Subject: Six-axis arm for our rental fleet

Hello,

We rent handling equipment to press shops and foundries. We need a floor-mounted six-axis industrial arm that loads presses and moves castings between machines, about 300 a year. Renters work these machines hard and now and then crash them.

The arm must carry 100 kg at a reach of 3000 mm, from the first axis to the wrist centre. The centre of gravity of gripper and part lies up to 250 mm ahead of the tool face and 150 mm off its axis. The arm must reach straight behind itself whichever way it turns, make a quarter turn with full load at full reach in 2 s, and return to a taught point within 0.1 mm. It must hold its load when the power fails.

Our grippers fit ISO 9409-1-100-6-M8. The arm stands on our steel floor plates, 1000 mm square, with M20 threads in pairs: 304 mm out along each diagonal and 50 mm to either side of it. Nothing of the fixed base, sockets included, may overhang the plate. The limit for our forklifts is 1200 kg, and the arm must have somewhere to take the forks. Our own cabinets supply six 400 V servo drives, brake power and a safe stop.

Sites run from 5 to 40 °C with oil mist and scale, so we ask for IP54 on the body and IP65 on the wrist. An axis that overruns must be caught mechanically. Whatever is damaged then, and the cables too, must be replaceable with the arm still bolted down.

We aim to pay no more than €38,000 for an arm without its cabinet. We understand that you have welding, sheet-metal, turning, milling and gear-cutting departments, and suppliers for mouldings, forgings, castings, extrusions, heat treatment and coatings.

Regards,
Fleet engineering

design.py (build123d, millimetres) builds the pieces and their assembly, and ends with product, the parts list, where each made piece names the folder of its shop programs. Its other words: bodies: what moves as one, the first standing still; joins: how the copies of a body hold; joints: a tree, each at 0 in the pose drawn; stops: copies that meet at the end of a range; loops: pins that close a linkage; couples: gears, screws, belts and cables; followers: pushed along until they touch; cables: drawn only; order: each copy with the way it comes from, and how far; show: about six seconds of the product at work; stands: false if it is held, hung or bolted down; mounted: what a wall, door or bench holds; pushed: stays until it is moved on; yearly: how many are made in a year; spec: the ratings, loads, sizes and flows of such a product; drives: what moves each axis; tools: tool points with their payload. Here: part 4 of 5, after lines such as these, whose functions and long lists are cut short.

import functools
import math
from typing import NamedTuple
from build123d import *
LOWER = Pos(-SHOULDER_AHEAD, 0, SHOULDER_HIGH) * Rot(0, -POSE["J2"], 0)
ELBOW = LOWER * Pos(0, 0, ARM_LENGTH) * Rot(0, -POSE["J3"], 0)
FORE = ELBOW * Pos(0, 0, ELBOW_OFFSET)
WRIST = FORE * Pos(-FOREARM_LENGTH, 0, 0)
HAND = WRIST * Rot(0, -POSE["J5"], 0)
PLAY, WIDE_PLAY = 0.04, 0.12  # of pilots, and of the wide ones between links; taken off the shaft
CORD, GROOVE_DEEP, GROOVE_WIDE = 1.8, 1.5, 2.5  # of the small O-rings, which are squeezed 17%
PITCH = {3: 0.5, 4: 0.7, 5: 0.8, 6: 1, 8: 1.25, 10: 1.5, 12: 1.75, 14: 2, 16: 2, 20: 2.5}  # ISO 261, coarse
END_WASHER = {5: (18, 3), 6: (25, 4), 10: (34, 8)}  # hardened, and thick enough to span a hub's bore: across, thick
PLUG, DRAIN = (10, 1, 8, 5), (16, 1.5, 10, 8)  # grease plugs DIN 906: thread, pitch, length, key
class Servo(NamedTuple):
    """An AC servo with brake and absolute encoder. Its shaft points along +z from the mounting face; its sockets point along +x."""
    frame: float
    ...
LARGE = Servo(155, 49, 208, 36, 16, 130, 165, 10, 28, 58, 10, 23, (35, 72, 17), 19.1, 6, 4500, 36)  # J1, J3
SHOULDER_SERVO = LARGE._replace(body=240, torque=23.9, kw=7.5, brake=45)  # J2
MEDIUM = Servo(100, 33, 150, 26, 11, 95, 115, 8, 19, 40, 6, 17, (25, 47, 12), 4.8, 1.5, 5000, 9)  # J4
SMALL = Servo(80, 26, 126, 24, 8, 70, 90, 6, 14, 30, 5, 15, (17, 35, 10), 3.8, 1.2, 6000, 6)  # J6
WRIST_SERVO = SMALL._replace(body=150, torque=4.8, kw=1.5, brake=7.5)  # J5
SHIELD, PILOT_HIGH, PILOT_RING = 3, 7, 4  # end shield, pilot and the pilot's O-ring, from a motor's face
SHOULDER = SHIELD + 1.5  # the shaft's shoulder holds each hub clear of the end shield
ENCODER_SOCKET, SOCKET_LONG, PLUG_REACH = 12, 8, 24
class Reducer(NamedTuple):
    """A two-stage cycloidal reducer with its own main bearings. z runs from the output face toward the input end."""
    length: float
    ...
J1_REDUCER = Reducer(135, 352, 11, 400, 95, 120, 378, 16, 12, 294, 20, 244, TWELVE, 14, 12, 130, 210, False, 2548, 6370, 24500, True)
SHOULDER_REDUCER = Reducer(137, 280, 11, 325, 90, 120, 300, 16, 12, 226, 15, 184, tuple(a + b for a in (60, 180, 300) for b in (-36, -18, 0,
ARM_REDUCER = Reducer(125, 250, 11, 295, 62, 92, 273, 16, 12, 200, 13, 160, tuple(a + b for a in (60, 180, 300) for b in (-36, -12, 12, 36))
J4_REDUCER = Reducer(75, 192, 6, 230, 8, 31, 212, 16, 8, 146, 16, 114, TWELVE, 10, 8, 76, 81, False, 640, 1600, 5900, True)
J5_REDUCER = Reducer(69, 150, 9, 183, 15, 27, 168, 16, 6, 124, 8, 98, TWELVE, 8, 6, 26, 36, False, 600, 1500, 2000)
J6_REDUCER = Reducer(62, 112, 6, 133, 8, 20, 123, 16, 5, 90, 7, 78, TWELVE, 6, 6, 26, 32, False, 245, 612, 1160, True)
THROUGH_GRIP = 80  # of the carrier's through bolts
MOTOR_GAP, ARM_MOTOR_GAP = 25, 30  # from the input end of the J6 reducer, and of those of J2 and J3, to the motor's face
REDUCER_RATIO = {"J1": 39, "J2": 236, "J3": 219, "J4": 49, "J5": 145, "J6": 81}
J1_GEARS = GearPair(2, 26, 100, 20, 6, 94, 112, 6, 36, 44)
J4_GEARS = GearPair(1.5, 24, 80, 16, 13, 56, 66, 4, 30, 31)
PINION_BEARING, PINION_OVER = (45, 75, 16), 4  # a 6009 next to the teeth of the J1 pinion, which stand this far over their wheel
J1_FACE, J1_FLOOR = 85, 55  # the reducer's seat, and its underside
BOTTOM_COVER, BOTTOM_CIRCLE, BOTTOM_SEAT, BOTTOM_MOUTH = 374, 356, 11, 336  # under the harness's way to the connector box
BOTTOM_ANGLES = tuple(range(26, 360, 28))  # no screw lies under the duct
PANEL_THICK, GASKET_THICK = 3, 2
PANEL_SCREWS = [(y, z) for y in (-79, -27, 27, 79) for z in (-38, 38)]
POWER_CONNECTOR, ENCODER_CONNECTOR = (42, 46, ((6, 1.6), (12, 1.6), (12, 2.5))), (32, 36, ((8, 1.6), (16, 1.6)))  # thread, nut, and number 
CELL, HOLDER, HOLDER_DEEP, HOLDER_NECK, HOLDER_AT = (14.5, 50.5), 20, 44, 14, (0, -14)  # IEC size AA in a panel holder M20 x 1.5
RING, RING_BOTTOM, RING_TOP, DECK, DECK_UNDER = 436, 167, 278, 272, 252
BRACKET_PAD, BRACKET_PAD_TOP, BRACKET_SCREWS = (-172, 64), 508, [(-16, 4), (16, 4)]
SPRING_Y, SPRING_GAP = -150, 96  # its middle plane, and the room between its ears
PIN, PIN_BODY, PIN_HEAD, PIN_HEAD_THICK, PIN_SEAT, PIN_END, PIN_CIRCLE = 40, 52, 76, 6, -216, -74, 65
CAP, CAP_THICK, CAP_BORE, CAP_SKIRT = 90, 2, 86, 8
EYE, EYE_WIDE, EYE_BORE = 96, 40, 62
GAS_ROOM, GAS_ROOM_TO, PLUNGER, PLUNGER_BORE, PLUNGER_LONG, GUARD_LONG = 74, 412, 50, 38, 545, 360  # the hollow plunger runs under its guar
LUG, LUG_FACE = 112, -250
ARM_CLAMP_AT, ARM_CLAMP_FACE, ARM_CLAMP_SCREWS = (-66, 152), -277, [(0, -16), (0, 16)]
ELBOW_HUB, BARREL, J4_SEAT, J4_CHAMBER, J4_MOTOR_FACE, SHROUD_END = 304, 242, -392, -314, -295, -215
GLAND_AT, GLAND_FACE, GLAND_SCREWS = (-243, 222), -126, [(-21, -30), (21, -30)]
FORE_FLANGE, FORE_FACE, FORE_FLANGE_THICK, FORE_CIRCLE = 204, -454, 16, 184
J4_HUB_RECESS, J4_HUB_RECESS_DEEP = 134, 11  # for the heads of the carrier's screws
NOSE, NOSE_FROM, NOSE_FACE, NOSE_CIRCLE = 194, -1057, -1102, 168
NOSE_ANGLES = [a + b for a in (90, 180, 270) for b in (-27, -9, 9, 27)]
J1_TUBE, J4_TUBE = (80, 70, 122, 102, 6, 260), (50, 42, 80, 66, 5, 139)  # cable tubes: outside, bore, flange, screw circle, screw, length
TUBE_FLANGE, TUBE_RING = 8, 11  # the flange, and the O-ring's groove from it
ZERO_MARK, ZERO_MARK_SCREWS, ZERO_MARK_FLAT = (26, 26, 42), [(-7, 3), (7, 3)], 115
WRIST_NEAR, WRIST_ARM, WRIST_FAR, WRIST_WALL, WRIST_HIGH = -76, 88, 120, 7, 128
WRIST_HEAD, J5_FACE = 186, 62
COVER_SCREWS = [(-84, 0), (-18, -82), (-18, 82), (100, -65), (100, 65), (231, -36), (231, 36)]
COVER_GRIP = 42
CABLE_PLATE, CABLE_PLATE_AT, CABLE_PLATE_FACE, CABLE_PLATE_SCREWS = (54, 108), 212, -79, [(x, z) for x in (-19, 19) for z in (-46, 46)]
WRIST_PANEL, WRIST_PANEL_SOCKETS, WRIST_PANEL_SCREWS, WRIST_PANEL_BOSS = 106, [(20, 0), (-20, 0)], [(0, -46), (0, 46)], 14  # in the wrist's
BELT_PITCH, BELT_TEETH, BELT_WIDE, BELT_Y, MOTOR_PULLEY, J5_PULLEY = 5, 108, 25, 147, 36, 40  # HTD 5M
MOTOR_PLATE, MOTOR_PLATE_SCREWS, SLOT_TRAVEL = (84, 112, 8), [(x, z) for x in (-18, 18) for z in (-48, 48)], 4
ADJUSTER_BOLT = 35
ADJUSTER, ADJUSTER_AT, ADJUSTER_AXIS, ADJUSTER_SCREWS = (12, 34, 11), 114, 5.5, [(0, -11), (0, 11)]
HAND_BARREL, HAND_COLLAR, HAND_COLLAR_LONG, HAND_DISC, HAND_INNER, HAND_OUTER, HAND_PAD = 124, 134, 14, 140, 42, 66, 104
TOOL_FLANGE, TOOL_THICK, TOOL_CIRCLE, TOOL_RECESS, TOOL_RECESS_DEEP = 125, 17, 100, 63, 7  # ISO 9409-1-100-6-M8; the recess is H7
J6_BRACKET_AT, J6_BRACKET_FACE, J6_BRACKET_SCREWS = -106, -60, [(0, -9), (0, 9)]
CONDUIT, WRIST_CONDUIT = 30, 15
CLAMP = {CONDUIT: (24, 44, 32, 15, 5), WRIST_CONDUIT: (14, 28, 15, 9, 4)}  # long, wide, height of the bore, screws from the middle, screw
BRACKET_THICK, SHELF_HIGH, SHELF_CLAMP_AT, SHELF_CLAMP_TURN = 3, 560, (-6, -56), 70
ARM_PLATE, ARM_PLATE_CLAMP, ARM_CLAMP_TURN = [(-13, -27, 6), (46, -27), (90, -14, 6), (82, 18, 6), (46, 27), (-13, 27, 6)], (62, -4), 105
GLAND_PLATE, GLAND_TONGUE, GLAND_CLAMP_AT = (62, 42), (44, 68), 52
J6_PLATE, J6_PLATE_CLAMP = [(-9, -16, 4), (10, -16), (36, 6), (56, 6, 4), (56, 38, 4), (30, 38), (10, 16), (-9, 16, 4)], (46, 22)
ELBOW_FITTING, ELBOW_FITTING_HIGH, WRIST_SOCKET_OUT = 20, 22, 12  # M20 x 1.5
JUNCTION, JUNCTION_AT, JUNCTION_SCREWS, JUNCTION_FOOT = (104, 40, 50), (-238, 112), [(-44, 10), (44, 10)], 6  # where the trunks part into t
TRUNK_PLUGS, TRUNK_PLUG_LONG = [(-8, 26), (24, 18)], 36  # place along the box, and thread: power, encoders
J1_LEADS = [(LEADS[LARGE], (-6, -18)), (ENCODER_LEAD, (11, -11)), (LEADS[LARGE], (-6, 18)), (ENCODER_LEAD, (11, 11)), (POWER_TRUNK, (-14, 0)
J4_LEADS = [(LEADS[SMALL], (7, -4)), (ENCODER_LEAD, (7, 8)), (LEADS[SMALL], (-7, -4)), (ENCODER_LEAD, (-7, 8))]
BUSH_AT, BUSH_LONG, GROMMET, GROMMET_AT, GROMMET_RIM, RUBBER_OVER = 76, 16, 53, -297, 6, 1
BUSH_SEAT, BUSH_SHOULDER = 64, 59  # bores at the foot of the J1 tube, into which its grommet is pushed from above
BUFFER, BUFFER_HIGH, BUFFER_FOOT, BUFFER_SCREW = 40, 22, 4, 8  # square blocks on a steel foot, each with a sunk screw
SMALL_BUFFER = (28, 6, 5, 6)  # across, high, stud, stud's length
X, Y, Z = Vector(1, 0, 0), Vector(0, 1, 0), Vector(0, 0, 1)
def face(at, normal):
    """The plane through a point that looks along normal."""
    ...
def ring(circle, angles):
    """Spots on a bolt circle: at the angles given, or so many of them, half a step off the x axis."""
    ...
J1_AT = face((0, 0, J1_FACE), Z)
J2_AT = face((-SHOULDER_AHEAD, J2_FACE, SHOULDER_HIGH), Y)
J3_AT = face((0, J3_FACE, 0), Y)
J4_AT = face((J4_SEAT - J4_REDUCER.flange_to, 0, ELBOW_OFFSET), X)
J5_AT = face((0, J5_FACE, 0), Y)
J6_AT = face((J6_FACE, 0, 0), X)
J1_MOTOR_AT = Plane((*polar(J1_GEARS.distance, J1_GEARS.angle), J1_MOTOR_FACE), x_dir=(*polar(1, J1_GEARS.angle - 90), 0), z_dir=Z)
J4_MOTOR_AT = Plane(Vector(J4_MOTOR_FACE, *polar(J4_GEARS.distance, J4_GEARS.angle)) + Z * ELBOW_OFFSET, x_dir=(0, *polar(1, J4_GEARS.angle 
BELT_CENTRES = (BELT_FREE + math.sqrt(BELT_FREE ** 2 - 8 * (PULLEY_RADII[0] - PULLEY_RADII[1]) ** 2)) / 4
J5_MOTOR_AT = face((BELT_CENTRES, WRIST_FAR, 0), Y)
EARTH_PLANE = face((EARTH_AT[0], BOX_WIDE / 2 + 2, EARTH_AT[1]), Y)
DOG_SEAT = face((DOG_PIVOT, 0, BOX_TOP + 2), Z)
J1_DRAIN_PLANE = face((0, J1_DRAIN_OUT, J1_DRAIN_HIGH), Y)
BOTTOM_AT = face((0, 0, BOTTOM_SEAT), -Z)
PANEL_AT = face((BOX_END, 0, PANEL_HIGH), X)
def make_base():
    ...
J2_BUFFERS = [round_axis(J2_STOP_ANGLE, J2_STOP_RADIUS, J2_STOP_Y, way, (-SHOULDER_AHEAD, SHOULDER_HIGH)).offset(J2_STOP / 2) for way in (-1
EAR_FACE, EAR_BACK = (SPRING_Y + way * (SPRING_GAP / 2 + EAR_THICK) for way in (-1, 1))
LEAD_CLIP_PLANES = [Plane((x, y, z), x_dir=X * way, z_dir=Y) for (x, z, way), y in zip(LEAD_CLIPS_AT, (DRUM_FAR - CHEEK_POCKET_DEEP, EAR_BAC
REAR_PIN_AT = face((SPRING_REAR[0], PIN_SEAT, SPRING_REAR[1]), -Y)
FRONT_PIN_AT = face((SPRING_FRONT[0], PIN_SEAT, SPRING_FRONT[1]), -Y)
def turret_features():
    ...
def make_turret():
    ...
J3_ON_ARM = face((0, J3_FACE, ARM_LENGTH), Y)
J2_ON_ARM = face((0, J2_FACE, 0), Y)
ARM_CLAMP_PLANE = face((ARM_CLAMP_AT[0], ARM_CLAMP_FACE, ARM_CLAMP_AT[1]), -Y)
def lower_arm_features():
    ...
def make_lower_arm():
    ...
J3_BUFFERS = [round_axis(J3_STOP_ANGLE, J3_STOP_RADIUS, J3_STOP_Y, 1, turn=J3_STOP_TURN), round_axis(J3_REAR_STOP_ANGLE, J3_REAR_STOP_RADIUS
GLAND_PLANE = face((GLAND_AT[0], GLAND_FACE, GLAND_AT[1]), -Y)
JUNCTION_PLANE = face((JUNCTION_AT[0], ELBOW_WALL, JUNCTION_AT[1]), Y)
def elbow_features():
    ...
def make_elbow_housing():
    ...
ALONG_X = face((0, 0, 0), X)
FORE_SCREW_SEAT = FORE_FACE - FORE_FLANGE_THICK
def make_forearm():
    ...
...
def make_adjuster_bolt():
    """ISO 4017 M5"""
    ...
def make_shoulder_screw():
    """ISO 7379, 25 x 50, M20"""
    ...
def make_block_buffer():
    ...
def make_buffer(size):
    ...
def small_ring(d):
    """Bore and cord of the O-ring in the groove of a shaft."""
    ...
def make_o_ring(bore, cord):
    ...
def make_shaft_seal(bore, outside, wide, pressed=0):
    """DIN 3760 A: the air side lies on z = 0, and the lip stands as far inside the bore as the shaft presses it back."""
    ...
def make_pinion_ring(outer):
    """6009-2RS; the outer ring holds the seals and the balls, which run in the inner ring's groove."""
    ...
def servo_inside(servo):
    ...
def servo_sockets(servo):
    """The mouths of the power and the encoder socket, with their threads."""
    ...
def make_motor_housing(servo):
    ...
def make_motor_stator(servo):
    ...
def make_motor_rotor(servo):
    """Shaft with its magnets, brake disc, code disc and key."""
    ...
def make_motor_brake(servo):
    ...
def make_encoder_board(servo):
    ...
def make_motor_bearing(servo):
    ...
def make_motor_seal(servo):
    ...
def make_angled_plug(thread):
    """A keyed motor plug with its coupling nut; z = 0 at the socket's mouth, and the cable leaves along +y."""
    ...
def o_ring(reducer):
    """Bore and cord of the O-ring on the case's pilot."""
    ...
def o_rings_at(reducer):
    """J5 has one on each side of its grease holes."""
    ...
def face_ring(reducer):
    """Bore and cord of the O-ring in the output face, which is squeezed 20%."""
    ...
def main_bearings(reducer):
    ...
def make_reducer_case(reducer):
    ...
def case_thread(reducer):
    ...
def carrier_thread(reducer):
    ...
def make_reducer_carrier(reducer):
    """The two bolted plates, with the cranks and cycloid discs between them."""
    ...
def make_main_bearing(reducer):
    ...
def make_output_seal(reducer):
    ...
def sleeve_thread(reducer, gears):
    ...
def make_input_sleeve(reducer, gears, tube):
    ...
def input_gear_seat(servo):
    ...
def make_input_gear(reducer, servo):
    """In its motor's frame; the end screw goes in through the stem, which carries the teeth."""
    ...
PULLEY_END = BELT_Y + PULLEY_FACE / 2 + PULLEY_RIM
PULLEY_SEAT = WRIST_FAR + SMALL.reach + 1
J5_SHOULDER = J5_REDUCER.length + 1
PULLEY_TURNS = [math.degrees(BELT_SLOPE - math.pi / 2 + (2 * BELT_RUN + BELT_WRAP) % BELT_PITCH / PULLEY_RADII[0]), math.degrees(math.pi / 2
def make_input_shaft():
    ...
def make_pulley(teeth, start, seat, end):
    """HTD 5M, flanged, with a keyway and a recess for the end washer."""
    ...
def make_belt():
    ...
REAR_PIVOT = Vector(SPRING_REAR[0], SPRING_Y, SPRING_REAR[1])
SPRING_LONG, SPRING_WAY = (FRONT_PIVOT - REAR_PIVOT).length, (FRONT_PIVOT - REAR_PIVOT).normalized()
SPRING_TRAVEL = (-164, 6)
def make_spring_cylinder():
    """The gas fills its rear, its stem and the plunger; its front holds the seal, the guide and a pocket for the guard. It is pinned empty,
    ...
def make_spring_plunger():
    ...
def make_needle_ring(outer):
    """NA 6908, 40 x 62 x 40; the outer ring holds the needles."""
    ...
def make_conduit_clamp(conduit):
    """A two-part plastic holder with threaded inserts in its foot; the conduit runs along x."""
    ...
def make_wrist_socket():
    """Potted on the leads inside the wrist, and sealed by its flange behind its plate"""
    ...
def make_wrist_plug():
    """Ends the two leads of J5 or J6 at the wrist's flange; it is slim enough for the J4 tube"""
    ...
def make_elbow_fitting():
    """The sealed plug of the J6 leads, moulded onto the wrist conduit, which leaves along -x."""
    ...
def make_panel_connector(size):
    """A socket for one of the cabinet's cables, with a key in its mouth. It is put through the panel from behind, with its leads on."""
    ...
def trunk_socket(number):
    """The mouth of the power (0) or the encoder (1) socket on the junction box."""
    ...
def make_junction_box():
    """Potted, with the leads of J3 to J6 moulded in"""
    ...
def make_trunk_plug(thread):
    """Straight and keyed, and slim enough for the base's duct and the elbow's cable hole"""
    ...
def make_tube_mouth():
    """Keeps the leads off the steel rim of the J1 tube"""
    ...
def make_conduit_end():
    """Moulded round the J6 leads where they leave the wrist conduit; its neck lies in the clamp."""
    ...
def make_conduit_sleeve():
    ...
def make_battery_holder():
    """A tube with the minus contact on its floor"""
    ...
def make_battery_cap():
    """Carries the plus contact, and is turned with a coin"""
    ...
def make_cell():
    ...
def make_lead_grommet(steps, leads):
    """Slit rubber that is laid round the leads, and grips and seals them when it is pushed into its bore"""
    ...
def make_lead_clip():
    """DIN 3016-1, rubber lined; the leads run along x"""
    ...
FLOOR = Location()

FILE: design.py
FRAME = {"base": FLOOR, "turret": FLOOR, "lower arm": LOWER, "elbow": ELBOW, "forearm": FORE, "hand": HAND, "tool": HAND}
FLIP = Rot(180, 0, 0)


def along(place, direction=Z):
    """A direction of a frame, in the robot's coordinates."""
    return [round(v, 6) + 0 for v in (place * Pos(direction)).position - place.position]


def spot(place, *point):
    return [round(v, 3) + 0 for v in (place * Pos(*point or (0, 0, 0))).position]


class Drive(NamedTuple):
    """One axis: its motor and the case of its reducer ride on one link, the carrier on the other."""
    servo: Servo
    reducer: Reducer
    motor: tuple  # name and number of its copies
    unit: tuple
    links: tuple  # the one that carries the motor, and the one that carries the carrier
    case_at: Location
    carrier_at: Location
    motor_at: Location
    rotor_turn: float = 0

    @property
    def rotor_at(self):
        return self.motor_at * Rot(0, 0, self.rotor_turn)

    def of_motor(self, *parts):
        return numbered(f"{self.motor[0]} motor", self.motor[1], parts)

    def of_unit(self, *parts):
        return numbered(f"{self.unit[0]} reducer", self.unit[1], parts)


def numbered(unit, number, parts):
    return [f"{unit} {part}-{n}" for part in parts for n in ((2 * number - 1, 2 * number) if part == "bearing" else (number,))]


def behind(reducer):
    """The motor of J2 or J3, in the frame of its reducer."""
    return Pos(0, 0, reducer.length + ARM_MOTOR_GAP) * FLIP


J1 = Drive(LARGE, J1_REDUCER, ("Large", 1), ("J1", 1), ("turret", "base"), J1_AT.location, J1_AT.location, J1_MOTOR_AT.location * FLIP, 90 + 180 / J1_GEARS.pinion)
J2 = Drive(SHOULDER_SERVO, SHOULDER_REDUCER, ("Shoulder", 1), ("Shoulder", 1), ("turret", "lower arm"), J2_AT.location, LOWER * J2_ON_ARM.location, J2_AT.location * behind(SHOULDER_REDUCER))
J3 = Drive(LARGE, ARM_REDUCER, ("Large", 2), ("Arm", 1), ("elbow", "lower arm"), ELBOW * J3_AT.location, LOWER * J3_ON_ARM.location, ELBOW * J3_AT.location * behind(ARM_REDUCER) * Rot(0, 0, 180))
J4 = Drive(MEDIUM, J4_REDUCER, ("Medium", 1), ("J4", 1), ("elbow", "forearm"), ELBOW * J4_AT.location, ELBOW * J4_AT.location, ELBOW * J4_MOTOR_AT.location * FLIP, 90 + 180 / J4_GEARS.pinion)
J5 = Drive(WRIST_SERVO, J5_REDUCER, ("Wrist", 1), ("J5", 1), ("forearm", "hand"), WRIST * J5_AT.location, HAND * J5_AT.location, WRIST * J5_MOTOR_AT.location, PULLEY_TURNS[1])
J6 = Drive(SMALL, J6_REDUCER, ("Small", 1), ("J6", 1), ("hand", "tool"), HAND * J6_AT.location, HAND * J6_AT.location, HAND * J6_MOTOR_AT.location * FLIP * Rot(0, 0, 180))
DRIVES = {"J1": J1, "J2": J2, "J3": J3, "J4": J4, "J5": J5, "J6": J6}

J1_SLEEVE_AT, J4_SLEEVE_AT = J1.case_at * Rot(0, 0, J1_GEARS.angle), J4.case_at * Rot(0, 0, J4_GEARS.angle)
J1_WHEEL_AT, J4_WHEEL_AT = J1_SLEEVE_AT * Pos(0, 0, J1_REDUCER.length + J1_GEARS.gap), J4_SLEEVE_AT * Pos(0, 0, J4_REDUCER.length + J4_GEARS.gap)
J5_SHAFT_AT = J5.case_at * Rot(0, 0, PULLEY_TURNS[0])
J1_TUBE_AT, J4_TUBE_AT = Pos(0, 0, J1_FLOOR), FORE * ALONG_X.offset(FORE_FACE + J4_HUB_RECESS_DEEP).location
J1_SEAL_AT, J4_SEAL_AT = face((0, 0, DECK_UNDER + 10), -Z).location, FORE * face((J4_CHAMBER + 8, 0, 0), -X).location
SPRING_AT = Plane(REAR_PIVOT, x_dir=SPRING_WAY, z_dir=SPRING_WAY.cross(Y)).location
PINS_AT = [REAR_PIN_AT.location, LOWER * FRONT_PIN_AT.location]
EYES_AT = [pin * Pos(0, 0, PIN_SEAT - SPRING_Y) for pin in PINS_AT]
CAPS_AT = [pin * Pos(0, 0, PIN_SEAT - outer) for pin, outer in zip(PINS_AT, (EAR_FACE, LUG_FACE))]
DOG_AT = DOG_SEAT.location
ON_GASKET = Pos(0, 0, 0.85 * GASKET_THICK)
PANEL_ON, BOTTOM_ON, EARTH_ON = PANEL_AT.location * ON_GASKET, BOTTOM_AT.location * ON_GASKET, EARTH_PLANE.location
LEAD_CLIPS_ON, JUNCTION_ON = [at.location for at in LEAD_CLIP_PLANES], ELBOW * JUNCTION_PLANE.location
TRUNK_PLUGS_AT = [JUNCTION_ON * trunk_socket(number).location for number in (0, 1)]
PINION_BEARING_AT = J1.rotor_at * Pos(0, 0, J1_PINION.teeth_from - PINION_BEARING[2])
HOLDER_ON = PANEL_ON * Pos(*HOLDER_AT, PANEL_THICK)
BRACKET_ON = Pos(*BRACKET_PAD, BRACKET_PAD_TOP)
ARM_PLATE_ON, GLAND_ON, CABLE_PLATE_ON = LOWER * ARM_CLAMP_PLANE.location, ELBOW * GLAND_PLANE.location, WRIST * CABLE_PLANE.location * ON_GASKET
J6_PLATE_ON, ZERO_MARK_ON, ADJUSTER_ON = HAND * J6_BRACKET_PLANE.location, J4.carrier_at * ZERO_MARK_AT.location, WRIST * ADJUSTER_PLANE.location
WRIST_PANEL_ON = WRIST * SPIGOT_END.location
WRIST_SOCKETS_AT = [WRIST_PANEL_ON * Pos(at) for at in WRIST_PANEL_SOCKETS]
ON_SHEET, IN_FLANGE = Pos(0, 0, BRACKET_THICK), Pos(0, 0, -GROOVE_DEEP / 2)
CLAMPS_AT = [BRACKET_ON * Pos(*SHELF_CLAMP, SHELF_TOP) * Rot(0, 0, SHELF_CLAMP_TURN), ARM_PLATE_ON * Pos(*ARM_PLATE_CLAMP) * Rot(0, 0, ARM_CLAMP_TURN) * FLIP,
             GLAND_ON * Plane((0, GLAND_UNDER, GLAND_CLAMP_AT), x_dir=Z, z_dir=-Y).location]
J6_CLAMP_AT = J6_PLATE_ON * ON_SHEET * Pos(*J6_PLATE_CLAMP)
CONDUIT_END_AT = J6_CLAMP_AT * face((-CLAMP[WRIST_CONDUIT][0] / 2, 0, CLAMP[WRIST_CONDUIT][2]), -X).location
SLEEVES_AT = [face((-108, -216, 488), (-0.6, -0.4, -0.7)).location, LOWER * face((-26, -259, 1000), (-0.3, 0, 1)).location]
BOLT_AT = ADJUSTER_ON * face((BELT_CENTRES - MOTOR_PLATE[0] / 2 - ADJUSTER_BOLT - ADJUSTER_AT, 0, ADJUSTER_AXIS), -X).location
LOCK_NUT_AT = ADJUSTER_ON * face((-ADJUSTER[0] / 2, 0, ADJUSTER_AXIS), -X).location
WASHERS_AT = {"J1": J1.rotor_at * Pos(0, 0, J1_PINION.seat), "J4": J4.rotor_at * Pos(0, 0, J4_PINION.seat),
              "J5": J5.rotor_at * Pos(0, 0, PULLEY_SEAT - WRIST_FAR), "pulley": J5_SHAFT_AT * Pos(0, 0, PULLEY_SEAT - J5_FACE)}


def spread(place, spots, up=0):
    return [place * Pos(u, v, up) for u, v in spots]


def over(frame, features, name, up=0):
    """The places that stand so high over all the holes of that name."""
    return [frame * at for f in features if f.name == name for at in f.places(-up)]


def on_case(drive, z, flip=False):
    return spread(drive.case_at * Pos(0, 0, z) * (FLIP if flip else FLOOR), ring(drive.reducer.case_circle, drive.reducer.case_count))


def on_carrier(drive, z, flip=False):
    return spread(drive.carrier_at * Pos(0, 0, z) * (FLIP if flip else FLOOR), ring(drive.reducer.out_circle, drive.reducer.out_angles))


def on_motor(drive):
    return spread(drive.motor_at * FLIP, ring(drive.servo.circle, 4), drive.servo.flange)


def on_wheel(place, gears):
    return spread(place, ring(gears.circle, 8), 2 * gears.screw)


def on_clamp(place, conduit):
    return spread(place * FLIP, clamp_spots(conduit, (0, 0), 0), BRACKET_THICK)


def on_washer(place, size):
    return [place * Pos(0, 0, END_WASHER[size][1])]


def carrier_dowel_at(drive):
    return drive.carrier_at * Pos(drive.reducer.out_circle / 2, 0, -drive.reducer.dowel)


class Screws(NamedTuple):
    """Socket cap screws of one size that do one job: grade 12.9, tightened to torque on degreased faces, with thread locker."""
    size: int
    length: int
    body: str
    places: list
    room: float = 0  # how deep their heads lie


BUFFERS_AT = [at.location for at in J2_BUFFERS] + [ELBOW * at.location for at in J3_BUFFERS]
ON_BUFFERS = [at * Pos(0, 0, BUFFER_FOOT) for at in BUFFERS_AT]
SCREWS = {
    "J1 case screw": Screws(12, 45, "turret", on_case(J1, J1_REDUCER.flange_from, True), 100),
    "J1 carrier screw": Screws(14, 50, "base", on_carrier(J1, J1_FLOOR - J1_FACE, True), 60),
    "J1 gear screw": Screws(6, 25, "J1 centre gear", on_wheel(J1_WHEEL_AT, J1_GEARS), 12),
    "J1 tube screw": Screws(6, 20, "base", spread(J1_TUBE_AT * FLIP, ring(J1_TUBE[3], 4), TUBE_FLANGE), 50),
    "J1 pinion screw": Screws(10, 30, "J1 rotor", on_washer(WASHERS_AT["J1"], 10), 65),
    "J1 motor screw": Screws(10, 35, "turret", on_motor(J1), 200),
    "J2 carrier screw": Screws(14, 100, "lower arm", on_carrier(J2, THROUGH_GRIP), 50),
    "J2 case screw": Screws(12, 70, "turret", on_case(J2, SHOULDER_REDUCER.length + ARM_MOTOR_GAP), 50),
    "J2 gear screw": Screws(10, 30, "J2 rotor", [J2.rotor_at * Pos(0, 0, input_gear_seat(LARGE))], 20),
    "J2 motor screw": Screws(10, 30, "turret", on_motor(J2), 200),
    "J3 carrier screw": Screws(14, 100, "lower arm", on_carrier(J3, THROUGH_GRIP), 50),
    "J3 case screw": Screws(12, 80, "elbow", on_case(J3, ARM_REDUCER.length + ARM_MOTOR_GAP), 40),
    "J3 gear screw": Screws(10, 30, "J3 rotor", [J3.rotor_at * Pos(0, 0, input_gear_seat(LARGE))], 20),
    "J3 motor screw": Screws(10, 30, "elbow", on_motor(J3), 200),
    "J4 case screw": Screws(8, 40, "elbow", on_case(J4, J4_REDUCER.flange_from, True), 10),
    "J4 carrier screw": Screws(10, 35, "forearm", on_carrier(J4, HUB_FLOOR.origin.Z, True), 40),
    "J4 gear screw": Screws(4, 16, "J4 centre gear", on_wheel(J4_WHEEL_AT, J4_GEARS), 10),
    "J4 tube screw": Screws(5, 16, "forearm", spread(J4_TUBE_AT * FLIP, ring(J4_TUBE[3], 4), TUBE_FLANGE), 20),
    "J4 pinion screw": Screws(6, 20, "J4 rotor", on_washer(WASHERS_AT["J4"], 6)),
    "J4 motor screw": Screws(8, 20, "elbow", on_motor(J4), 140),
    "Forearm screw": Screws(8, 30, "forearm", spread(FORE * face((FORE_SCREW_SEAT, 0, 0), -X).location, ring(FORE_CIRCLE, 16)), 12),
    "Wrist screw": Screws(8, 30, "forearm", spread(WRIST * face((WRIST_SEAT, 0, 0), -X).location, ring(NOSE_CIRCLE, NOSE_ANGLES))),
    "J5 case screw": Screws(6, 25, "forearm", on_case(J5, J5_REDUCER.flange_from, True), 15),
    "J5 carrier screw": Screws(8, 25, "hand", on_carrier(J5, HAND_INNER + 9 - J5_FACE, True), 10),
    "J5 motor screw": Screws(6, 16, "forearm", on_motor(J5), 120),
    "Motor pulley screw": Screws(5, 16, "J5 rotor", on_washer(WASHERS_AT["J5"], 5), 12),
    "J5 pulley screw": Screws(5, 16, "J5 pulley", on_washer(WASHERS_AT["pulley"], 5), 12),
    "Motor plate screw": Screws(5, 16, "forearm", spread(J5.motor_at, MOTOR_PLATE_SCREWS, MOTOR_PLATE[2] + 1)),
    "Adjuster screw": Screws(4, 20, "forearm", spread(ADJUSTER_ON, ADJUSTER_SCREWS, ADJUSTER[2])),
    "Cover screw": Screws(4, 50, "forearm", spread(WRIST * WRIST_BACK.location, COVER_SCREWS, COVER_GRIP), 15),
    "J6 case screw": Screws(5, 20, "hand", on_case(J6, J6_REDUCER.flange_from, True), 10),
    "J6 carrier screw": Screws(6, 20, "tool", on_carrier(J6, 7.5 - TOOL_THICK, True), 10),
    "J6 gear screw": Screws(5, 16, "J6 rotor", [J6.rotor_at * Pos(0, 0, input_gear_seat(SMALL))], 20),
    "J6 motor screw": Screws(6, 16, "hand", on_motor(J6), 120),
    "Rear pin screw": Screws(6, 16, "turret", spread(PINS_AT[0], ring(PIN_CIRCLE, 4), PIN_HEAD_THICK), 15),
    "Front pin screw": Screws(6, 16, "lower arm", spread(PINS_AT[1], ring(PIN_CIRCLE, 4), PIN_HEAD_THICK), 35),
    "Panel screw": Screws(5, 16, "base", spread(PANEL_ON, PANEL_SCREWS, PANEL_THICK)),
    "Earth screw": Screws(6, 12, "base", [EARTH_ON * Pos(0, 0, 3.2)]),
    "Bottom screw": Screws(5, 12, "base", spread(BOTTOM_ON, ring(BOTTOM_CIRCLE, BOTTOM_ANGLES), PANEL_THICK)),
    "J2 buffer screw": Screws(BUFFER_SCREW, 16, "turret", ON_BUFFERS[:2], 14),
    "J3 buffer screw": Screws(BUFFER_SCREW, 16, "elbow", ON_BUFFERS[2:], 14),
    "Box screw": Screws(5, 16, "elbow", spread(JUNCTION_ON, JUNCTION_SCREWS, JUNCTION_FOOT), JUNCTION[2]),
    "Clip screw": Screws(6, 12, "turret", [at * Pos(0, 0, 2) for at in LEAD_CLIPS_ON]),
    "Bracket screw": Screws(8, 16, "turret", spread(BRACKET_ON, BRACKET_SCREWS, BRACKET_THICK), 50),
    "Shelf clamp screw": Screws(5, 10, "turret", on_clamp(CLAMPS_AT[0], CONDUIT)),
    "Arm plate screw": Screws(6, 16, "lower arm", spread(ARM_PLATE_ON, ARM_CLAMP_SCREWS, BRACKET_THICK)),
    "Arm clamp screw": Screws(5, 10, "lower arm", on_clamp(CLAMPS_AT[1], CONDUIT)),
    "Gland screw": Screws(6, 16, "elbow", spread(GLAND_ON, GLAND_SCREWS, BRACKET_THICK)),
    "Elbow clamp screw": Screws(5, 10, "elbow", on_clamp(CLAMPS_AT[2], CONDUIT)),
    "Zero mark screw": Screws(5, 10, "forearm", spread(ZERO_MARK_ON, ZERO_MARK_SCREWS, BRACKET_THICK)),
    "Cable plate screw": Screws(4, 12, "forearm", spread(CABLE_PLATE_ON, CABLE_PLATE_SCREWS, BRACKET_THICK)),
    "Wrist panel screw": Screws(4, 10, "forearm", spread(WRIST_PANEL_ON, WRIST_PANEL_SCREWS, BRACKET_THICK)),
    "J6 plate screw": Screws(4, 10, "hand", spread(J6_PLATE_ON, J6_BRACKET_SCREWS, BRACKET_THICK)),
    "J6 clamp screw": Screws(4, 10, "hand", on_clamp(J6_CLAMP_AT, WRIST_CONDUIT))}
GREASE_PLUGS = [(piece, body, at) for piece, body, frame, features, names in (
    ("Turret", "turret", FLOOR, turret_features(), ("J1 ports", "Wall ports")), ("Lower arm", "lower arm", LOWER, lower_arm_features(), ("J2 ports", "J3 ports")),
    ("Elbow housing", "elbow", ELBOW, elbow_features(), ("Wall ports", "J4 ports")), ("J4 hub", "forearm", J4.carrier_at, j4_hub_features(), ("Outlet",)),
    ("Wrist body", "forearm", WRIST, wrist_features(), ("J5 ports",)), ("Tilting housing", "hand", HAND, tilting_housing_features(), ("J6 ports",)),
    ("Tool flange", "tool", J6.carrier_at, tool_flange_features(), ("Outlet",))) for name in names for at in over(frame, features, name, -0.5)]
DRAIN_AT = J1_DRAIN_PLANE.offset(-1).location

J5_CASE_DOWEL_AT = J5.case_at * Pos(J5_REDUCER.case_circle / 2, 0, J5_REDUCER.flange_to + J5_REDUCER.dowel) * FLIP
J5_BUFFERS_AT = [WRIST * on_wedge(way).location for way in (1, -1)]


def screws(name):
    return [at * make_cap_screw(*SCREWS[name][:2]) for at in SCREWS[name].places]


def socket_at(drive, number):
    """Of the power (0) or the encoder (1) socket."""
    return drive.motor_at * servo_sockets(drive.servo)[number][0].location


def motor_bearings(*drives):
    return [drive.motor_at * Pos(0, 0, z) for drive in drives for z in servo_inside(drive.servo).bearings]


def case_rings(*drives):
    return [drive.case_at * Pos(0, 0, z) for drive in drives for z in o_rings_at(drive.reducer)]


def face_ring_at(drive):
    return drive.carrier_at * Pos(0, 0, 0.3 * face_ring(drive.reducer)[1])


def reducer_bearings(*drives):
    return [drive.case_at * Pos(0, 0, z) for drive in drives for z in main_bearings(drive.reducer)]


if __name__ == "__main__":
    assembly = Compound(children=[
        FLOOR * make_base(),  # Base-1
        FLOOR * make_turret(),  # Turret-1
        LOWER * make_lower_arm(),  # Lower arm-1
        ELBOW * make_elbow_housing(),  # Elbow housing-1
        J4.carrier_at * make_j4_hub(),  # J4 hub-1
        FORE * make_forearm(),  # Forearm-1
        WRIST * make_wrist_body(),  # Wrist body-1
        WRIST * make_belt_cover(),  # Belt cover-1
        HAND * make_tilting_housing(),  # Tilting housing-1
        J6.carrier_at * make_tool_flange(),  # Tool flange-1

        *[drive.motor_at * make_motor_housing(LARGE) for drive in (J1, J3)],  # Large motor housing
        *[drive.motor_at * make_motor_stator(LARGE) for drive in (J1, J3)],  # Large motor stator
        *[drive.rotor_at * make_motor_rotor(LARGE) for drive in (J1, J3)],  # Large motor rotor
        *[drive.motor_at * make_motor_brake(LARGE) for drive in (J1, J3)],  # Large motor brake
        *[drive.motor_at * make_encoder_board(LARGE) for drive in (J1, J3)],  # Large motor encoder
        *[drive.motor_at * Pos(0, 0, -2) * make_motor_seal(LARGE) for drive in (J1, J3)],  # Large motor seal
        *[at * make_motor_bearing(LARGE) for at in motor_bearings(J1, J3)],  # Large motor bearing
        J2.motor_at * make_motor_housing(SHOULDER_SERVO),  # Shoulder motor housing-1
        J2.motor_at * make_motor_stator(SHOULDER_SERVO),  # Shoulder motor stator-1
        J2.rotor_at * make_motor_rotor(SHOULDER_SERVO),  # Shoulder motor rotor-1
        J2.motor_at * make_motor_brake(SHOULDER_SERVO),  # Shoulder motor brake-1
        J2.motor_at * make_encoder_board(SHOULDER_SERVO),  # Shoulder motor encoder-1
        J2.motor_at * Pos(0, 0, -2) * make_motor_seal(SHOULDER_SERVO),  # Shoulder motor seal-1
        *[at * make_motor_bearing(SHOULDER_SERVO) for at in motor_bearings(J2)],  # Shoulder motor bearing
        J4.motor_at * make_motor_housing(MEDIUM),  # Medium motor housing-1
        J4.motor_at * make_motor_stator(MEDIUM),  # Medium motor stator-1
        J4.rotor_at * make_motor_rotor(MEDIUM),  # Medium motor rotor-1
        J4.motor_at * make_motor_brake(MEDIUM),  # Medium motor brake-1
        J4.motor_at * make_encoder_board(MEDIUM),  # Medium motor encoder-1
        J4.motor_at * Pos(0, 0, -2) * make_motor_seal(MEDIUM),  # Medium motor seal-1
        *[at * make_motor_bearing(MEDIUM) for at in motor_bearings(J4)],  # Medium motor bearing
        J5.motor_at * make_motor_housing(WRIST_SERVO),  # Wrist motor housing-1
        J5.motor_at * make_motor_stator(WRIST_SERVO),  # Wrist motor stator-1
        J5.rotor_at * make_motor_rotor(WRIST_SERVO),  # Wrist motor rotor-1
        J5.motor_at * make_motor_brake(WRIST_SERVO),  # Wrist motor brake-1
        J5.motor_at * make_encoder_board(WRIST_SERVO),  # Wrist motor encoder-1
        J5.motor_at * Pos(0, 0, -2) * make_motor_seal(WRIST_SERVO),  # Wrist motor seal-1
        *[at * make_motor_bearing(WRIST_SERVO) for at in motor_bearings(J5)],  # Wrist motor bearing
        J6.motor_at * make_motor_housing(SMALL),  # Small motor housing-1
        J6.motor_at * make_motor_stator(SMALL),  # Small motor stator-1
        J6.rotor_at * make_motor_rotor(SMALL),  # Small motor rotor-1
        J6.motor_at * make_motor_brake(SMALL),  # Small motor brake-1
        J6.motor_at * make_encoder_board(SMALL),  # Small motor encoder-1
        J6.motor_at * Pos(0, 0, -2) * make_motor_seal(SMALL),  # Small motor seal-1
        *[at * make_motor_bearing(SMALL) for at in motor_bearings(J6)],  # Small motor bearing
        *[drive.motor_at * Pos(0, 0, PILOT_RING) * make_o_ring(*small_ring(LARGE.pilot)) for drive in (J1, J2, J3)],  # Large motor O-ring
        J4.motor_at * Pos(0, 0, PILOT_RING) * make_o_ring(*small_ring(MEDIUM.pilot)),  # Medium motor O-ring-1
        J6.motor_at * Pos(0, 0, PILOT_RING) * make_o_ring(*small_ring(SMALL.pilot)),  # Small motor O-ring-1
        *[socket_at(drive, 0) * make_angled_plug(LARGE.socket) for drive in (J1, J2, J3)],  # Large power plug
        socket_at(J4, 0) * make_angled_plug(MEDIUM.socket),  # Medium power plug-1
        *[socket_at(drive, 0) * make_angled_plug(SMALL.socket) for drive in (J5, J6)],  # Small power plug
        *[socket_at(drive, 1) * make_angled_plug(ENCODER_SOCKET) for drive in DRIVES.values()],  # Encoder plug

        J1.case_at * make_reducer_case(J1_REDUCER),  # J1 reducer case-1
        J1.carrier_at * make_reducer_carrier(J1_REDUCER),  # J1 reducer carrier-1
        *[at * make_main_bearing(J1_REDUCER) for at in reducer_bearings(J1)],  # J1 reducer bearing
        J1.case_at * Pos(0, 0, J1_REDUCER.nose) * make_output_seal(J1_REDUCER),  # J1 reducer seal-1
        *[at * make_o_ring(*o_ring(J1_REDUCER)) for at in case_rings(J1)],  # J1 reducer O-ring
        face_ring_at(J1) * make_o_ring(*face_ring(J1_REDUCER)),  # J1 reducer face O-ring-1
        J2.case_at * make_reducer_case(SHOULDER_REDUCER),  # Shoulder reducer case-1
        J2.carrier_at * make_reducer_carrier(SHOULDER_REDUCER),  # Shoulder reducer carrier-1
        *[at * make_main_bearing(SHOULDER_REDUCER) for at in reducer_bearings(J2)],  # Shoulder reducer bearing
        J2.case_at * Pos(0, 0, SHOULDER_REDUCER.nose) * make_output_seal(SHOULDER_REDUCER),  # Shoulder reducer seal-1
        *[at * make_o_ring(*o_ring(SHOULDER_REDUCER)) for at in case_rings(J2)],  # Shoulder reducer O-ring
        face_ring_at(J2) * make_o_ring(*face_ring(SHOULDER_REDUCER)),  # Shoulder reducer face O-ring-1
        J3.case_at * make_reducer_case(ARM_REDUCER),  # Arm reducer case-1
        J3.carrier_at * make_reducer_carrier(ARM_REDUCER),  # Arm reducer carrier-1
        *[at * make_main_bearing(ARM_REDUCER) for at in reducer_bearings(J3)],  # Arm reducer bearing
        J3.case_at * Pos(0, 0, ARM_REDUCER.nose) * make_output_seal(ARM_REDUCER),  # Arm reducer seal-1
        *[at * make_o_ring(*o_ring(ARM_REDUCER)) for at in case_rings(J3)],  # Arm reducer O-ring
        face_ring_at(J3) * make_o_ring(*face_ring(ARM_REDUCER)),  # Arm reducer face O-ring-1
        J4.case_at * make_reducer_case(J4_REDUCER),  # J4 reducer case-1
        J4.carrier_at * make_reducer_carrier(J4_REDUCER),  # J4 reducer carrier-1
        *[at * make_main_bearing(J4_REDUCER) for at in reducer_bearings(J4)],  # J4 reducer bearing
        J4.case_at * Pos(0, 0, J4_REDUCER.nose) * make_output_seal(J4_REDUCER),  # J4 reducer seal-1
        *[at * make_o_ring(*o_ring(J4_REDUCER)) for at in case_rings(J4)],  # J4 reducer O-ring
        face_ring_at(J4) * make_o_ring(*face_ring(J4_REDUCER)),  # J4 reducer face O-ring-1
        J5.case_at * make_reducer_case(J5_REDUCER),  # J5 reducer case-1
        J5.carrier_at * make_reducer_carrier(J5_REDUCER),  # J5 reducer carrier-1
        *[at * make_main_bearing(J5_REDUCER) for at in reducer_bearings(J5)],  # J5 reducer bearing
        J5.case_at * Pos(0, 0, J5_REDUCER.nose) * make_output_seal(J5_REDUCER),  # J5 reducer seal-1
        *[at * make_o_ring(*o_ring(J5_REDUCER)) for at in case_rings(J5)],  # J5 reducer O-ring
        face_ring_at(J5) * make_o_ring(*face_ring(J5_REDUCER)),  # J5 reducer face O-ring-1
        J6.case_at * make_reducer_case(J6_REDUCER),  # J6 reducer case-1
        J6.carrier_at * make_reducer_carrier(J6_REDUCER),  # J6 reducer carrier-1
        *[at * make_main_bearing(J6_REDUCER) for at in reducer_bearings(J6)],  # J6 reducer bearing
        J6.case_at * Pos(0, 0, J6_REDUCER.nose) * make_output_seal(J6_REDUCER),  # J6 reducer seal-1
        *[at * make_o_ring(*o_ring(J6_REDUCER)) for at in case_rings(J6)],  # J6 reducer O-ring
        face_ring_at(J6) * make_o_ring(*face_ring(J6_REDUCER)),  # J6 reducer face O-ring-1
        J1_SLEEVE_AT * make_input_sleeve(J1_REDUCER, J1_GEARS, J1_TUBE),  # J1 reducer input-1
        J2.rotor_at * make_input_gear(SHOULDER_REDUCER, SHOULDER_SERVO),  # Shoulder reducer input-1
        J3.rotor_at * make_input_gear(ARM_REDUCER, LARGE),  # Arm reducer input-1
        J4_SLEEVE_AT * make_input_sleeve(J4_REDUCER, J4_GEARS, J4_TUBE),  # J4 reducer input-1
        J5_SHAFT_AT * make_input_shaft(),  # J5 reducer input-1
        J6.rotor_at * make_input_gear(J6_REDUCER, SMALL),  # J6 reducer input-1
        *[carrier_dowel_at(drive) * make_dowel(12) for drive in (J1, J2, J3)],  # Large dowel
        carrier_dowel_at(J4) * make_dowel(8),  # Medium dowel-1
        FORE * ALONG_X.offset(FORE_FACE + 8).location * Pos(FORE_CIRCLE / 2, 0) * FLIP * make_dowel(8),  # Medium dowel-2
        FORE * ALONG_X.offset(NOSE_FACE + 8).location * Pos(NOSE_CIRCLE / 2, 0) * FLIP * make_dowel(8),  # Medium dowel-3
        *[at * make_dowel(6) for at in (carrier_dowel_at(J5), carrier_dowel_at(J6), J5_CASE_DOWEL_AT)],  # Small dowel

        J1.rotor_at * make_j1_pinion(),  # J1 pinion-1
        PINION_BEARING_AT * make_pinion_ring(False),  # Pinion bearing inner ring-1
        PINION_BEARING_AT * make_pinion_ring(True),  # Pinion bearing outer ring-1
        WASHERS_AT["J1"] * make_end_washer(10),  # J1 pinion washer-1
        J1_WHEEL_AT * make_j1_centre_gear(),  # J1 centre gear-1
        J1_TUBE_AT * make_j1_cable_tube(),  # J1 cable tube-1
        J1_SEAL_AT * make_shaft_seal(J1_TUBE[0], 100, 10),  # J1 tube seal-1
        J1_TUBE_AT * Pos(0, 0, TUBE_RING) * make_o_ring(*small_ring(J1_TUBE[0])),  # J1 tube O-ring-1
        Pos(0, 0, BUSH_AT + BUSH_LONG) * make_lead_grommet([(BUSH_SEAT + RUBBER_OVER, 0)], J1_LEADS),  # J1 grommet-1
        J1_TUBE_AT * Pos(0, 0, J1_TUBE[5]) * make_tube_mouth(),  # J1 tube mouth-1
        J4.rotor_at * make_j4_pinion(),  # J4 pinion-1
        WASHERS_AT["J4"] * make_end_washer(6),  # J4 pinion washer-1
        J4_WHEEL_AT * make_j4_centre_gear(),  # J4 centre gear-1
        J4_TUBE_AT * make_j4_cable_tube(),  # J4 cable tube-1
        J4_SEAL_AT * make_shaft_seal(J4_TUBE[0], 72, 8),  # J4 tube seal-1
        J4_TUBE_AT * Pos(0, 0, TUBE_RING) * make_o_ring(*small_ring(J4_TUBE[0])),  # J4 tube O-ring-1
        FORE * ALONG_X.offset(GROMMET_AT).location * make_lead_grommet([(J4_TUBE[1] - 3, -GROMMET_RIM), (GROMMET + RUBBER_OVER, 0)], J4_LEADS),  # J4 grommet-1
        ZERO_MARK_ON * make_zero_mark(),  # Zero mark-1

        J5.motor_at * make_motor_plate(),  # Motor plate-1
        *[at * make_ring(5.3, 10, 0, 1) for at in spread(J5.motor_at, MOTOR_PLATE_SCREWS, MOTOR_PLATE[2])],  # Motor plate washer
        J5.rotor_at * make_pulley(MOTOR_PULLEY, SHOULDER, PULLEY_SEAT - WRIST_FAR, PULLEY_END - WRIST_FAR),  # Motor pulley-1
        J5_SHAFT_AT * make_pulley(J5_PULLEY, J5_SHOULDER, PULLEY_SEAT - J5_FACE, PULLEY_END - J5_FACE),  # J5 pulley-1
        *[WASHERS_AT[name] * make_end_washer(5) for name in ("J5", "pulley")],  # Pulley washer
        J5.case_at * Pos(0, 0, BELT_Y - BELT_WIDE / 2 - J5_FACE) * make_belt(),  # Belt-1
        ADJUSTER_ON * make_belt_adjuster(),  # Belt adjuster-1
        BOLT_AT * make_adjuster_bolt(),  # Adjuster bolt-1
        LOCK_NUT_AT * make_nut(5, 8, 4.7),  # Lock nut-1

        SPRING_AT * make_spring_cylinder(),  # Gas spring cylinder-1
        SPRING_AT * make_spring_plunger(),  # Gas spring plunger-1
        *[at * make_needle_ring(True) for at in EYES_AT],  # Needle bearing outer ring
        *[at * make_needle_ring(False) for at in EYES_AT],  # Needle bearing inner ring
        *[at * FLIP * Pos(0, 0, EYE_WIDE / 2) * make_spring_spacer() for at in EYES_AT],  # Spring spacer
        *[at * make_spring_pin() for at in PINS_AT],  # Spring pin
        *[at * make_pin_cap() for at in CAPS_AT],  # Pin cap
        *[at * Pos(0, 0, -CAP_SKIRT / 2) * make_o_ring(*small_ring(CAP_BORE)) for at in CAPS_AT],  # Cap O-ring

        DOG_AT * Pos(0, 0, 0.1) * make_stop_dog(),  # Stop dog-1
        DOG_AT * make_shoulder_screw(),  # Stop pivot screw-1
        *[at * make_block_buffer() for at in BUFFERS_AT],  # Buffer
        *[at * make_buffer(SMALL_BUFFER) for at in J5_BUFFERS_AT],  # Wrist buffer
        *[at * make_screw_plug(PLUG) for _, _, at in GREASE_PLUGS],  # Grease plug
        DRAIN_AT * make_screw_plug(DRAIN),  # Drain plug-1

        PANEL_AT.location * make_panel_gasket(),  # Panel gasket-1
        PANEL_ON * make_connector_panel(),  # Connector panel-1
        PANEL_ON * Pos(CONNECTOR_SPOTS[0]) * make_panel_connector(POWER_CONNECTOR),  # Power connector-1
        PANEL_ON * Pos(CONNECTOR_SPOTS[1]) * make_panel_connector(ENCODER_CONNECTOR),  # Encoder connector-1
        PANEL_ON * Pos(*CONNECTOR_SPOTS[0], PANEL_THICK) * Rot(0, 0, 30) * make_nut(*POWER_CONNECTOR[:2], 6),  # Connector nut-1
        PANEL_ON * Pos(*CONNECTOR_SPOTS[1], PANEL_THICK) * Rot(0, 0, 30) * make_nut(*ENCODER_CONNECTOR[:2], 6),  # Encoder connector nut-1
        PANEL_ON * Pos(CONNECTOR_SPOTS[0]) * IN_FLANGE * make_o_ring(POWER_CONNECTOR[0], CORD),  # Power connector O-ring-1
        PANEL_ON * Pos(CONNECTOR_SPOTS[1]) * IN_FLANGE * make_o_ring(ENCODER_CONNECTOR[0], CORD),  # Encoder connector O-ring-1
        BOTTOM_AT.location * make_bottom_gasket(),  # Bottom gasket-1
        BOTTOM_ON * make_bottom_cover(),  # Bottom cover-1
        HOLDER_ON * make_battery_holder(),  # Battery holder-1
        HOLDER_ON * FLIP * IN_FLANGE * make_o_ring(HOLDER, CORD),  # Battery holder O-ring-1
        PANEL_ON * Pos(*HOLDER_AT, -5) * make_nut(HOLDER, 26, 5),  # Fitting nut-2
        HOLDER_ON * Pos(0, 0, -HOLDER_DEEP) * make_cell(),  # Backup cell-1
        HOLDER_ON * make_battery_cap(),  # Battery cap-1
        EARTH_ON * make_ring(6.4, 12, 0, 1.6),  # Earth washer-1
        EARTH_ON * Pos(0, 0, 1.6) * make_ring(6.1, 11.8, 0, 1.6),  # Earth spring washer-1
        *[at * make_lead_clip() for at in LEAD_CLIPS_ON],  # Lead clip
        BRACKET_ON * make_harness_bracket(),  # Harness bracket-1
        ARM_PLATE_ON * make_arm_clamp_plate(),  # Arm clamp plate-1
        GLAND_ON * make_gland_bracket(),  # Gland bracket-1
        *[at * make_conduit_clamp(CONDUIT) for at in CLAMPS_AT],  # Conduit clamp
        *[at * make_conduit_sleeve() for at in SLEEVES_AT],  # Conduit sleeve
        JUNCTION_ON * make_junction_box(),  # Junction box-1
        TRUNK_PLUGS_AT[0] * make_trunk_plug(TRUNK_PLUGS[0][1]),  # Power trunk plug-1
        TRUNK_PLUGS_AT[1] * make_trunk_plug(TRUNK_PLUGS[1][1]),  # Encoder trunk plug-1
        WRIST * CABLE_PLANE.location * make_cable_plate_gasket(),  # Cable plate gasket-1
        CABLE_PLATE_ON * make_wrist_cable_plate(),  # Wrist cable plate-1
        CABLE_PLATE_ON * ON_SHEET * make_elbow_fitting(),  # Elbow fitting-1
        CABLE_PLATE_ON * make_wrist_socket(),  # Wrist socket-1
        CABLE_PLATE_ON * ON_SHEET * make_nut(ELBOW_FITTING, 26, 5),  # Fitting nut-1
        WRIST_PANEL_ON * make_wrist_panel(),  # Wrist panel-1
        WRIST_SOCKETS_AT[0] * make_wrist_socket(),  # Wrist socket-2
        WRIST_SOCKETS_AT[1] * make_wrist_socket(),  # Wrist socket-3
        WRIST_SOCKETS_AT[0] * ON_SHEET * make_nut(ELBOW_FITTING, 26, 5),  # Fitting nut-3
        WRIST_SOCKETS_AT[1] * ON_SHEET * make_nut(ELBOW_FITTING, 26, 5),  # Fitting nut-4
        *[at * IN_FLANGE * make_o_ring(ELBOW_FITTING, CORD) for at in (CABLE_PLATE_ON, *WRIST_SOCKETS_AT)],  # Wrist socket O-ring
        *[at * ON_SHEET * make_wrist_plug() for at in WRIST_SOCKETS_AT],  # Wrist plug
        J6_PLATE_ON * make_j6_clamp_plate(),  # J6 clamp plate-1
        J6_CLAMP_AT * make_conduit_clamp(WRIST_CONDUIT),  # Wrist conduit clamp-1
        CONDUIT_END_AT * make_conduit_end(),  # Conduit end-1

        *screws("J1 case screw"),  # J1 case screw
        *screws("J1 carrier screw"),  # J1 carrier screw
        *screws("J1 gear screw"),  # J1 gear screw
        *screws("J1 tube screw"),  # J1 tube screw
        *screws("J1 pinion screw"),  # J1 pinion screw
        *screws("J1 motor screw"),  # J1 motor screw
        *screws("J2 carrier screw"),  # J2 carrier screw
        *screws("J2 case screw"),  # J2 case screw
        *screws("J2 gear screw"),  # J2 gear screw
        *screws("J2 motor screw"),  # J2 motor screw
        *screws("J3 carrier screw"),  # J3 carrier screw
        *screws("J3 case screw"),  # J3 case screw
        *screws("J3 gear screw"),  # J3 gear screw
        *screws("J3 motor screw"),  # J3 motor screw
        *screws("J4 case screw"),  # J4 case screw
        *screws("J4 carrier screw"),  # J4 carrier screw
        *screws("J4 gear screw"),  # J4 gear screw
        *screws("J4 tube screw"),  # J4 tube screw
        *screws("J4 pinion screw"),  # J4 pinion screw
        *screws("J4 motor screw"),  # J4 motor screw
        *screws("Forearm screw"),  # Forearm screw
        *screws("Wrist screw"),  # Wrist screw
        *screws("J5 case screw"),  # J5 case screw
        *screws("J5 carrier screw"),  # J5 carrier screw
        *screws("J5 motor screw"),  # J5 motor screw
        *screws("Motor pulley screw"),  # Motor pulley screw
        *screws("J5 pulley screw"),  # J5 pulley screw
        *screws("Motor plate screw"),  # Motor plate screw
        *screws("Adjuster screw"),  # Adjuster screw
        *screws("Cover screw"),  # Cover screw
        *screws("J6 case screw"),  # J6 case screw
        *screws("J6 carrier screw"),  # J6 carrier screw
        *screws("J6 gear screw"),  # J6 gear screw
        *screws("J6 motor screw"),  # J6 motor screw
        *screws("Rear pin screw"),  # Rear pin screw
        *screws("Front pin screw"),  # Front pin screw
        *screws("Panel screw"),  # Panel screw
        *screws("Earth screw"),  # Earth screw
        *screws("Bottom screw"),  # Bottom screw
        *screws("J2 buffer screw"),  # J2 buffer screw
        *screws("J3 buffer screw"),  # J3 buffer screw
        *screws("Box screw"),  # Box screw
        *screws("Clip screw"),  # Clip screw
        *screws("Bracket screw"),  # Bracket screw
        *screws("Shelf clamp screw"),  # Shelf clamp screw
        *screws("Arm plate screw"),  # Arm plate screw
        *screws("Arm clamp screw"),  # Arm clamp screw
        *screws("Gland screw"),  # Gland screw
        *screws("Elbow clamp screw"),  # Elbow clamp screw
        *screws("Zero mark screw"),  # Zero mark screw
        *screws("Cable plate screw"),  # Cable plate screw
        *screws("Wrist panel screw"),  # Wrist panel screw
        *screws("J6 plate screw"),  # J6 plate screw
        *screws("J6 clamp screw"),  # J6 clamp screw
    ])


# ================================================================ pieces
WHITE, BLACK = "white paint", "black paint"
# The iron is EN-GJS-500-7, which yields at 320 MPa. The wrist is iron too, to bear the rated load sideways on its one arm
MADE = {
    "Base": ("ductile iron", WHITE), "Turret": ("ductile iron", WHITE), "Lower arm": ("ductile iron", WHITE), "Elbow housing": ("ductile iron", WHITE), "Forearm": ("ductile iron", WHITE),
    "Wrist body": ("ductile iron", WHITE), "Belt cover": ("aluminium A356", WHITE), "Tilting housing": ("ductile iron", WHITE),
    "J4 hub": ("steel C45", WHITE), "Tool flange": ("alloy steel 42CrMo4", "blackened steel"), "J1 cable tube": ("steel C45", "blackened steel"), "J4 cable tube": ("steel C45", "steel"),
    "J1 pinion": ("case-hardening steel 16MnCr5", "steel"), "J4 pinion": ("case-hardening steel 16MnCr5", "steel"),
    "J1 centre gear": ("case-hardening steel 16MnCr5", "steel"), "J4 centre gear": ("case-hardening steel 16MnCr5", "steel"),
    "Spring pin": ("alloy steel 42CrMo4", "steel"), "Spring spacer": ("steel C45", "blackened steel"), "Pin cap": ("acetal (POM)", "black plastic"),
    "Stop dog": ("alloy steel 42CrMo4", "blackened steel"), "Belt adjuster": ("steel C45", "blackened steel"), "Motor plate": ("mild steel S235", "zinc steel"),
    "Connector panel": ("steel DC01", WHITE), "Panel gasket": ("rubber NBR", "black rubber"), "Cable plate gasket": ("rubber NBR", "black rubber"), "Zero mark": ("steel DC01", WHITE),
    "Bottom cover": ("steel DC01", WHITE), "Bottom gasket": ("rubber NBR", "black rubber"), "Wrist panel": ("steel DC01", BLACK),
    "Harness bracket": ("steel DC01", BLACK), "Arm clamp plate": ("steel DC01", BLACK), "Gland bracket": ("steel DC01", BLACK), "Wrist cable plate": ("steel DC01", BLACK), "J6 clamp plate": ("steel DC01", BLACK)}
MOTOR_PARTS = {"housing": ("aluminium", BLACK), "stator": ("steel", "copper"), "rotor": ("steel", "steel"), "brake": ("steel", "blackened steel"), "encoder": ("FR4", "green plastic"), "seal": ("rubber", "black rubber"), "bearing": ("steel", "steel")}
MOTOR_GRAMS = {"Large": (LARGE, 6700, 6600, 4900, 2300, 30, 5, 290), "Shoulder": (SHOULDER_SERVO, 7700, 8000, 5700, 2700, 30, 5, 290), "Medium": (MEDIUM, 2150, 1850, 1550, 590, 14, 2, 80),
               "Wrist": (WRIST_SERVO, 1400, 1200, 960, 370, 12, 1, 39), "Small": (SMALL, 1200, 960, 780, 310, 12, 1, 39)}
UNIT_PARTS = {"case": ("steel", "#dcdcdc paint"), "carrier": ("steel", "steel"), "bearing": ("steel", "steel"), "seal": ("rubber", "black rubber"), "input": ("steel", "steel")}
UNIT_GRAMS = {"J1": (J1, 14600, 66200, 2700, 300, 3350), "Shoulder": (J2, 14500, 42000, 1100, 160, 1030), "Arm": (J3, 12300, 29800, 760, 120, 960),
              "J4": (J4, 4200, 8000, 1000, 105, 1170), "J5": (J5, 1800, 6800, 170, 25, 270), "J6": (J6, 950, 3250, 95, 14, 130)}


def tapped(holes):
    return [{"male": False, "d": holes.d, "pitch": holes.pitch, "from": spot(at), "to": spot(at, 0, 0, -holes.depth)} for at in holes.places()]


def thread(male, d, pitch, start, end, place=FLOOR):
    return [{"male": male, "d": d, "pitch": pitch, "from": spot(place, 0, 0, start), "to": spot(place, 0, 0, end)}]


def bought(name, material, finish, grams, threads=None):
    return {"bought": name, "material": material, "finish": finish, "grams": grams} | ({"threads": threads} if threads else {})


def nitrile(size):
    return {"bought": "ORING {}x{}".format(*size)}


def end_thread(servo, at):
    return thread(False, servo.end_screw, PITCH[servo.end_screw], at, at - 3 * servo.end_screw)


def motor_pieces(size, servo, *grams):
    name = f"AC servo motor {servo.kw} kW 400 V, {servo.torque} N m at 3000 rpm, {servo.top} rpm at most, {servo.frame} frame, with 24 V holding brake of {servo.brake} N m and absolute encoder"
    threads = {"housing": [t for at, d in servo_sockets(servo) for t in thread(True, d, 1, 0, -SOCKET_LONG, at.location)], "rotor": end_thread(servo, servo.reach)}
    return {f"{size} motor {part}": bought(name, *look, mass, threads.get(part)) for (part, look), mass in zip(MOTOR_PARTS.items(), grams)}

def reducer_pieces(size, drive, *grams):
    reducer, ratio = drive.reducer, REDUCER_RATIO[next(joint for joint in DRIVES if DRIVES[joint] is drive)]
    name = (f"{'hollow ' * (size in ('J1', 'J4'))}cycloidal reducer {ratio}:1 with {'taper roller ' * reducer.rollers}main bearings{' and sealed input shaft' * (size == 'J5')}, {reducer.flange} flange, "
            f"{reducer.torque} N m rated, {reducer.start_stop} N m at start and stop, {reducer.tilt} N m of tilt")
    inputs = {"J1": tapped(sleeve_thread(J1_REDUCER, J1_GEARS)), "J4": tapped(sleeve_thread(J4_REDUCER, J4_GEARS)), "J5": end_thread(SMALL, PULLEY_SEAT - J5_FACE - 1)}
    threads = {"case": tapped(case_thread(reducer))} if reducer.through else {"carrier": tapped(carrier_thread(reducer)), "input": inputs.get(size)}
    return {f"{size} reducer {part}": bought(name, *look, mass, threads.get(part)) for (part, look), mass in zip(UNIT_PARTS.items(), grams)} | {
        f"{size} reducer O-ring": nitrile(o_ring(reducer)), f"{size} reducer face O-ring": nitrile(face_ring(reducer))}


def plug(name, d, grams):
    return bought(f"angled circular {name}, M{d}, keyed, with cable clamp", "zinc", "black plastic", grams, thread(False, d, 1, 0, 1 - SOCKET_LONG))


GAS_SPRING = f"nitrogen gas spring balancer, {PLUNGER} rod, 1.6 l, 27 kN at 13.74 MPa and 20 C, 33 kN pushed in, stroke {SPRING_TRAVEL[1] - SPRING_TRAVEL[0]}, with guard, filling valve and gauge"
PINION_BEARING_NAME = "deep groove ball bearing 6009-2RS, 45 x 75 x 16"
BATTERY_HOLDER = "panel battery holder M20 x 1.5 for one AA cell, with screw cap, diode and fuse"
NEEDLE_BEARING = "needle roller bearing NA 6908, 40 x 62 x 40, sealed"
SCREW_FINISH = dict.fromkeys(("Forearm screw", "J4 case screw", "J5 case screw", "J5 carrier screw"), WHITE) | dict.fromkeys(("J6 case screw", "Wrist screw", "Arm plate screw", "Gland screw", "Cable plate screw", "Panel screw", "Earth screw"), "zinc steel")
PIECES = {name: {"folder": name.lower().replace(" ", "_"), "material": material, "finish": finish} for name, (material, finish) in MADE.items()}
for label, row in MOTOR_GRAMS.items():
    PIECES |= motor_pieces(label, *row)
for label, row in UNIT_GRAMS.items():
    PIECES |= reducer_pieces(label, *row)
PIECES |= {name: {"bought": f"ISO4762 M{kind.size}x{kind.length}", "finish": SCREW_FINISH.get(name, "blackened steel")} for name, kind in SCREWS.items()}
PIECES |= {
    "Large power plug": plug("power and brake plug 630 V 40 A", LARGE.socket, 120), "Medium power plug": plug("power and brake plug 630 V 14 A", MEDIUM.socket, 60),
    "Small power plug": plug("power and brake plug 630 V 12 A", SMALL.socket, 40), "Encoder plug": plug("encoder plug 8 poles", ENCODER_SOCKET, 28),
    **{f"{label} motor O-ring": nitrile(small_ring(servo.pilot)) for label, servo in (("Large", LARGE), ("Medium", MEDIUM), ("Small", SMALL))},
    "Pinion bearing inner ring": bought(PINION_BEARING_NAME, "steel", "steel", 85), "Pinion bearing outer ring": bought(PINION_BEARING_NAME, "steel", "steel", 165),
    **{f"{label} dowel": bought(f"diamond locating pin {d} x {2 * d}, shank p6, head {d - PLAY:g}, hardened and ground", "steel", "steel", grams) for label, d, grams in (("Large", 12, 17), ("Medium", 8, 5), ("Small", 6, 2))},
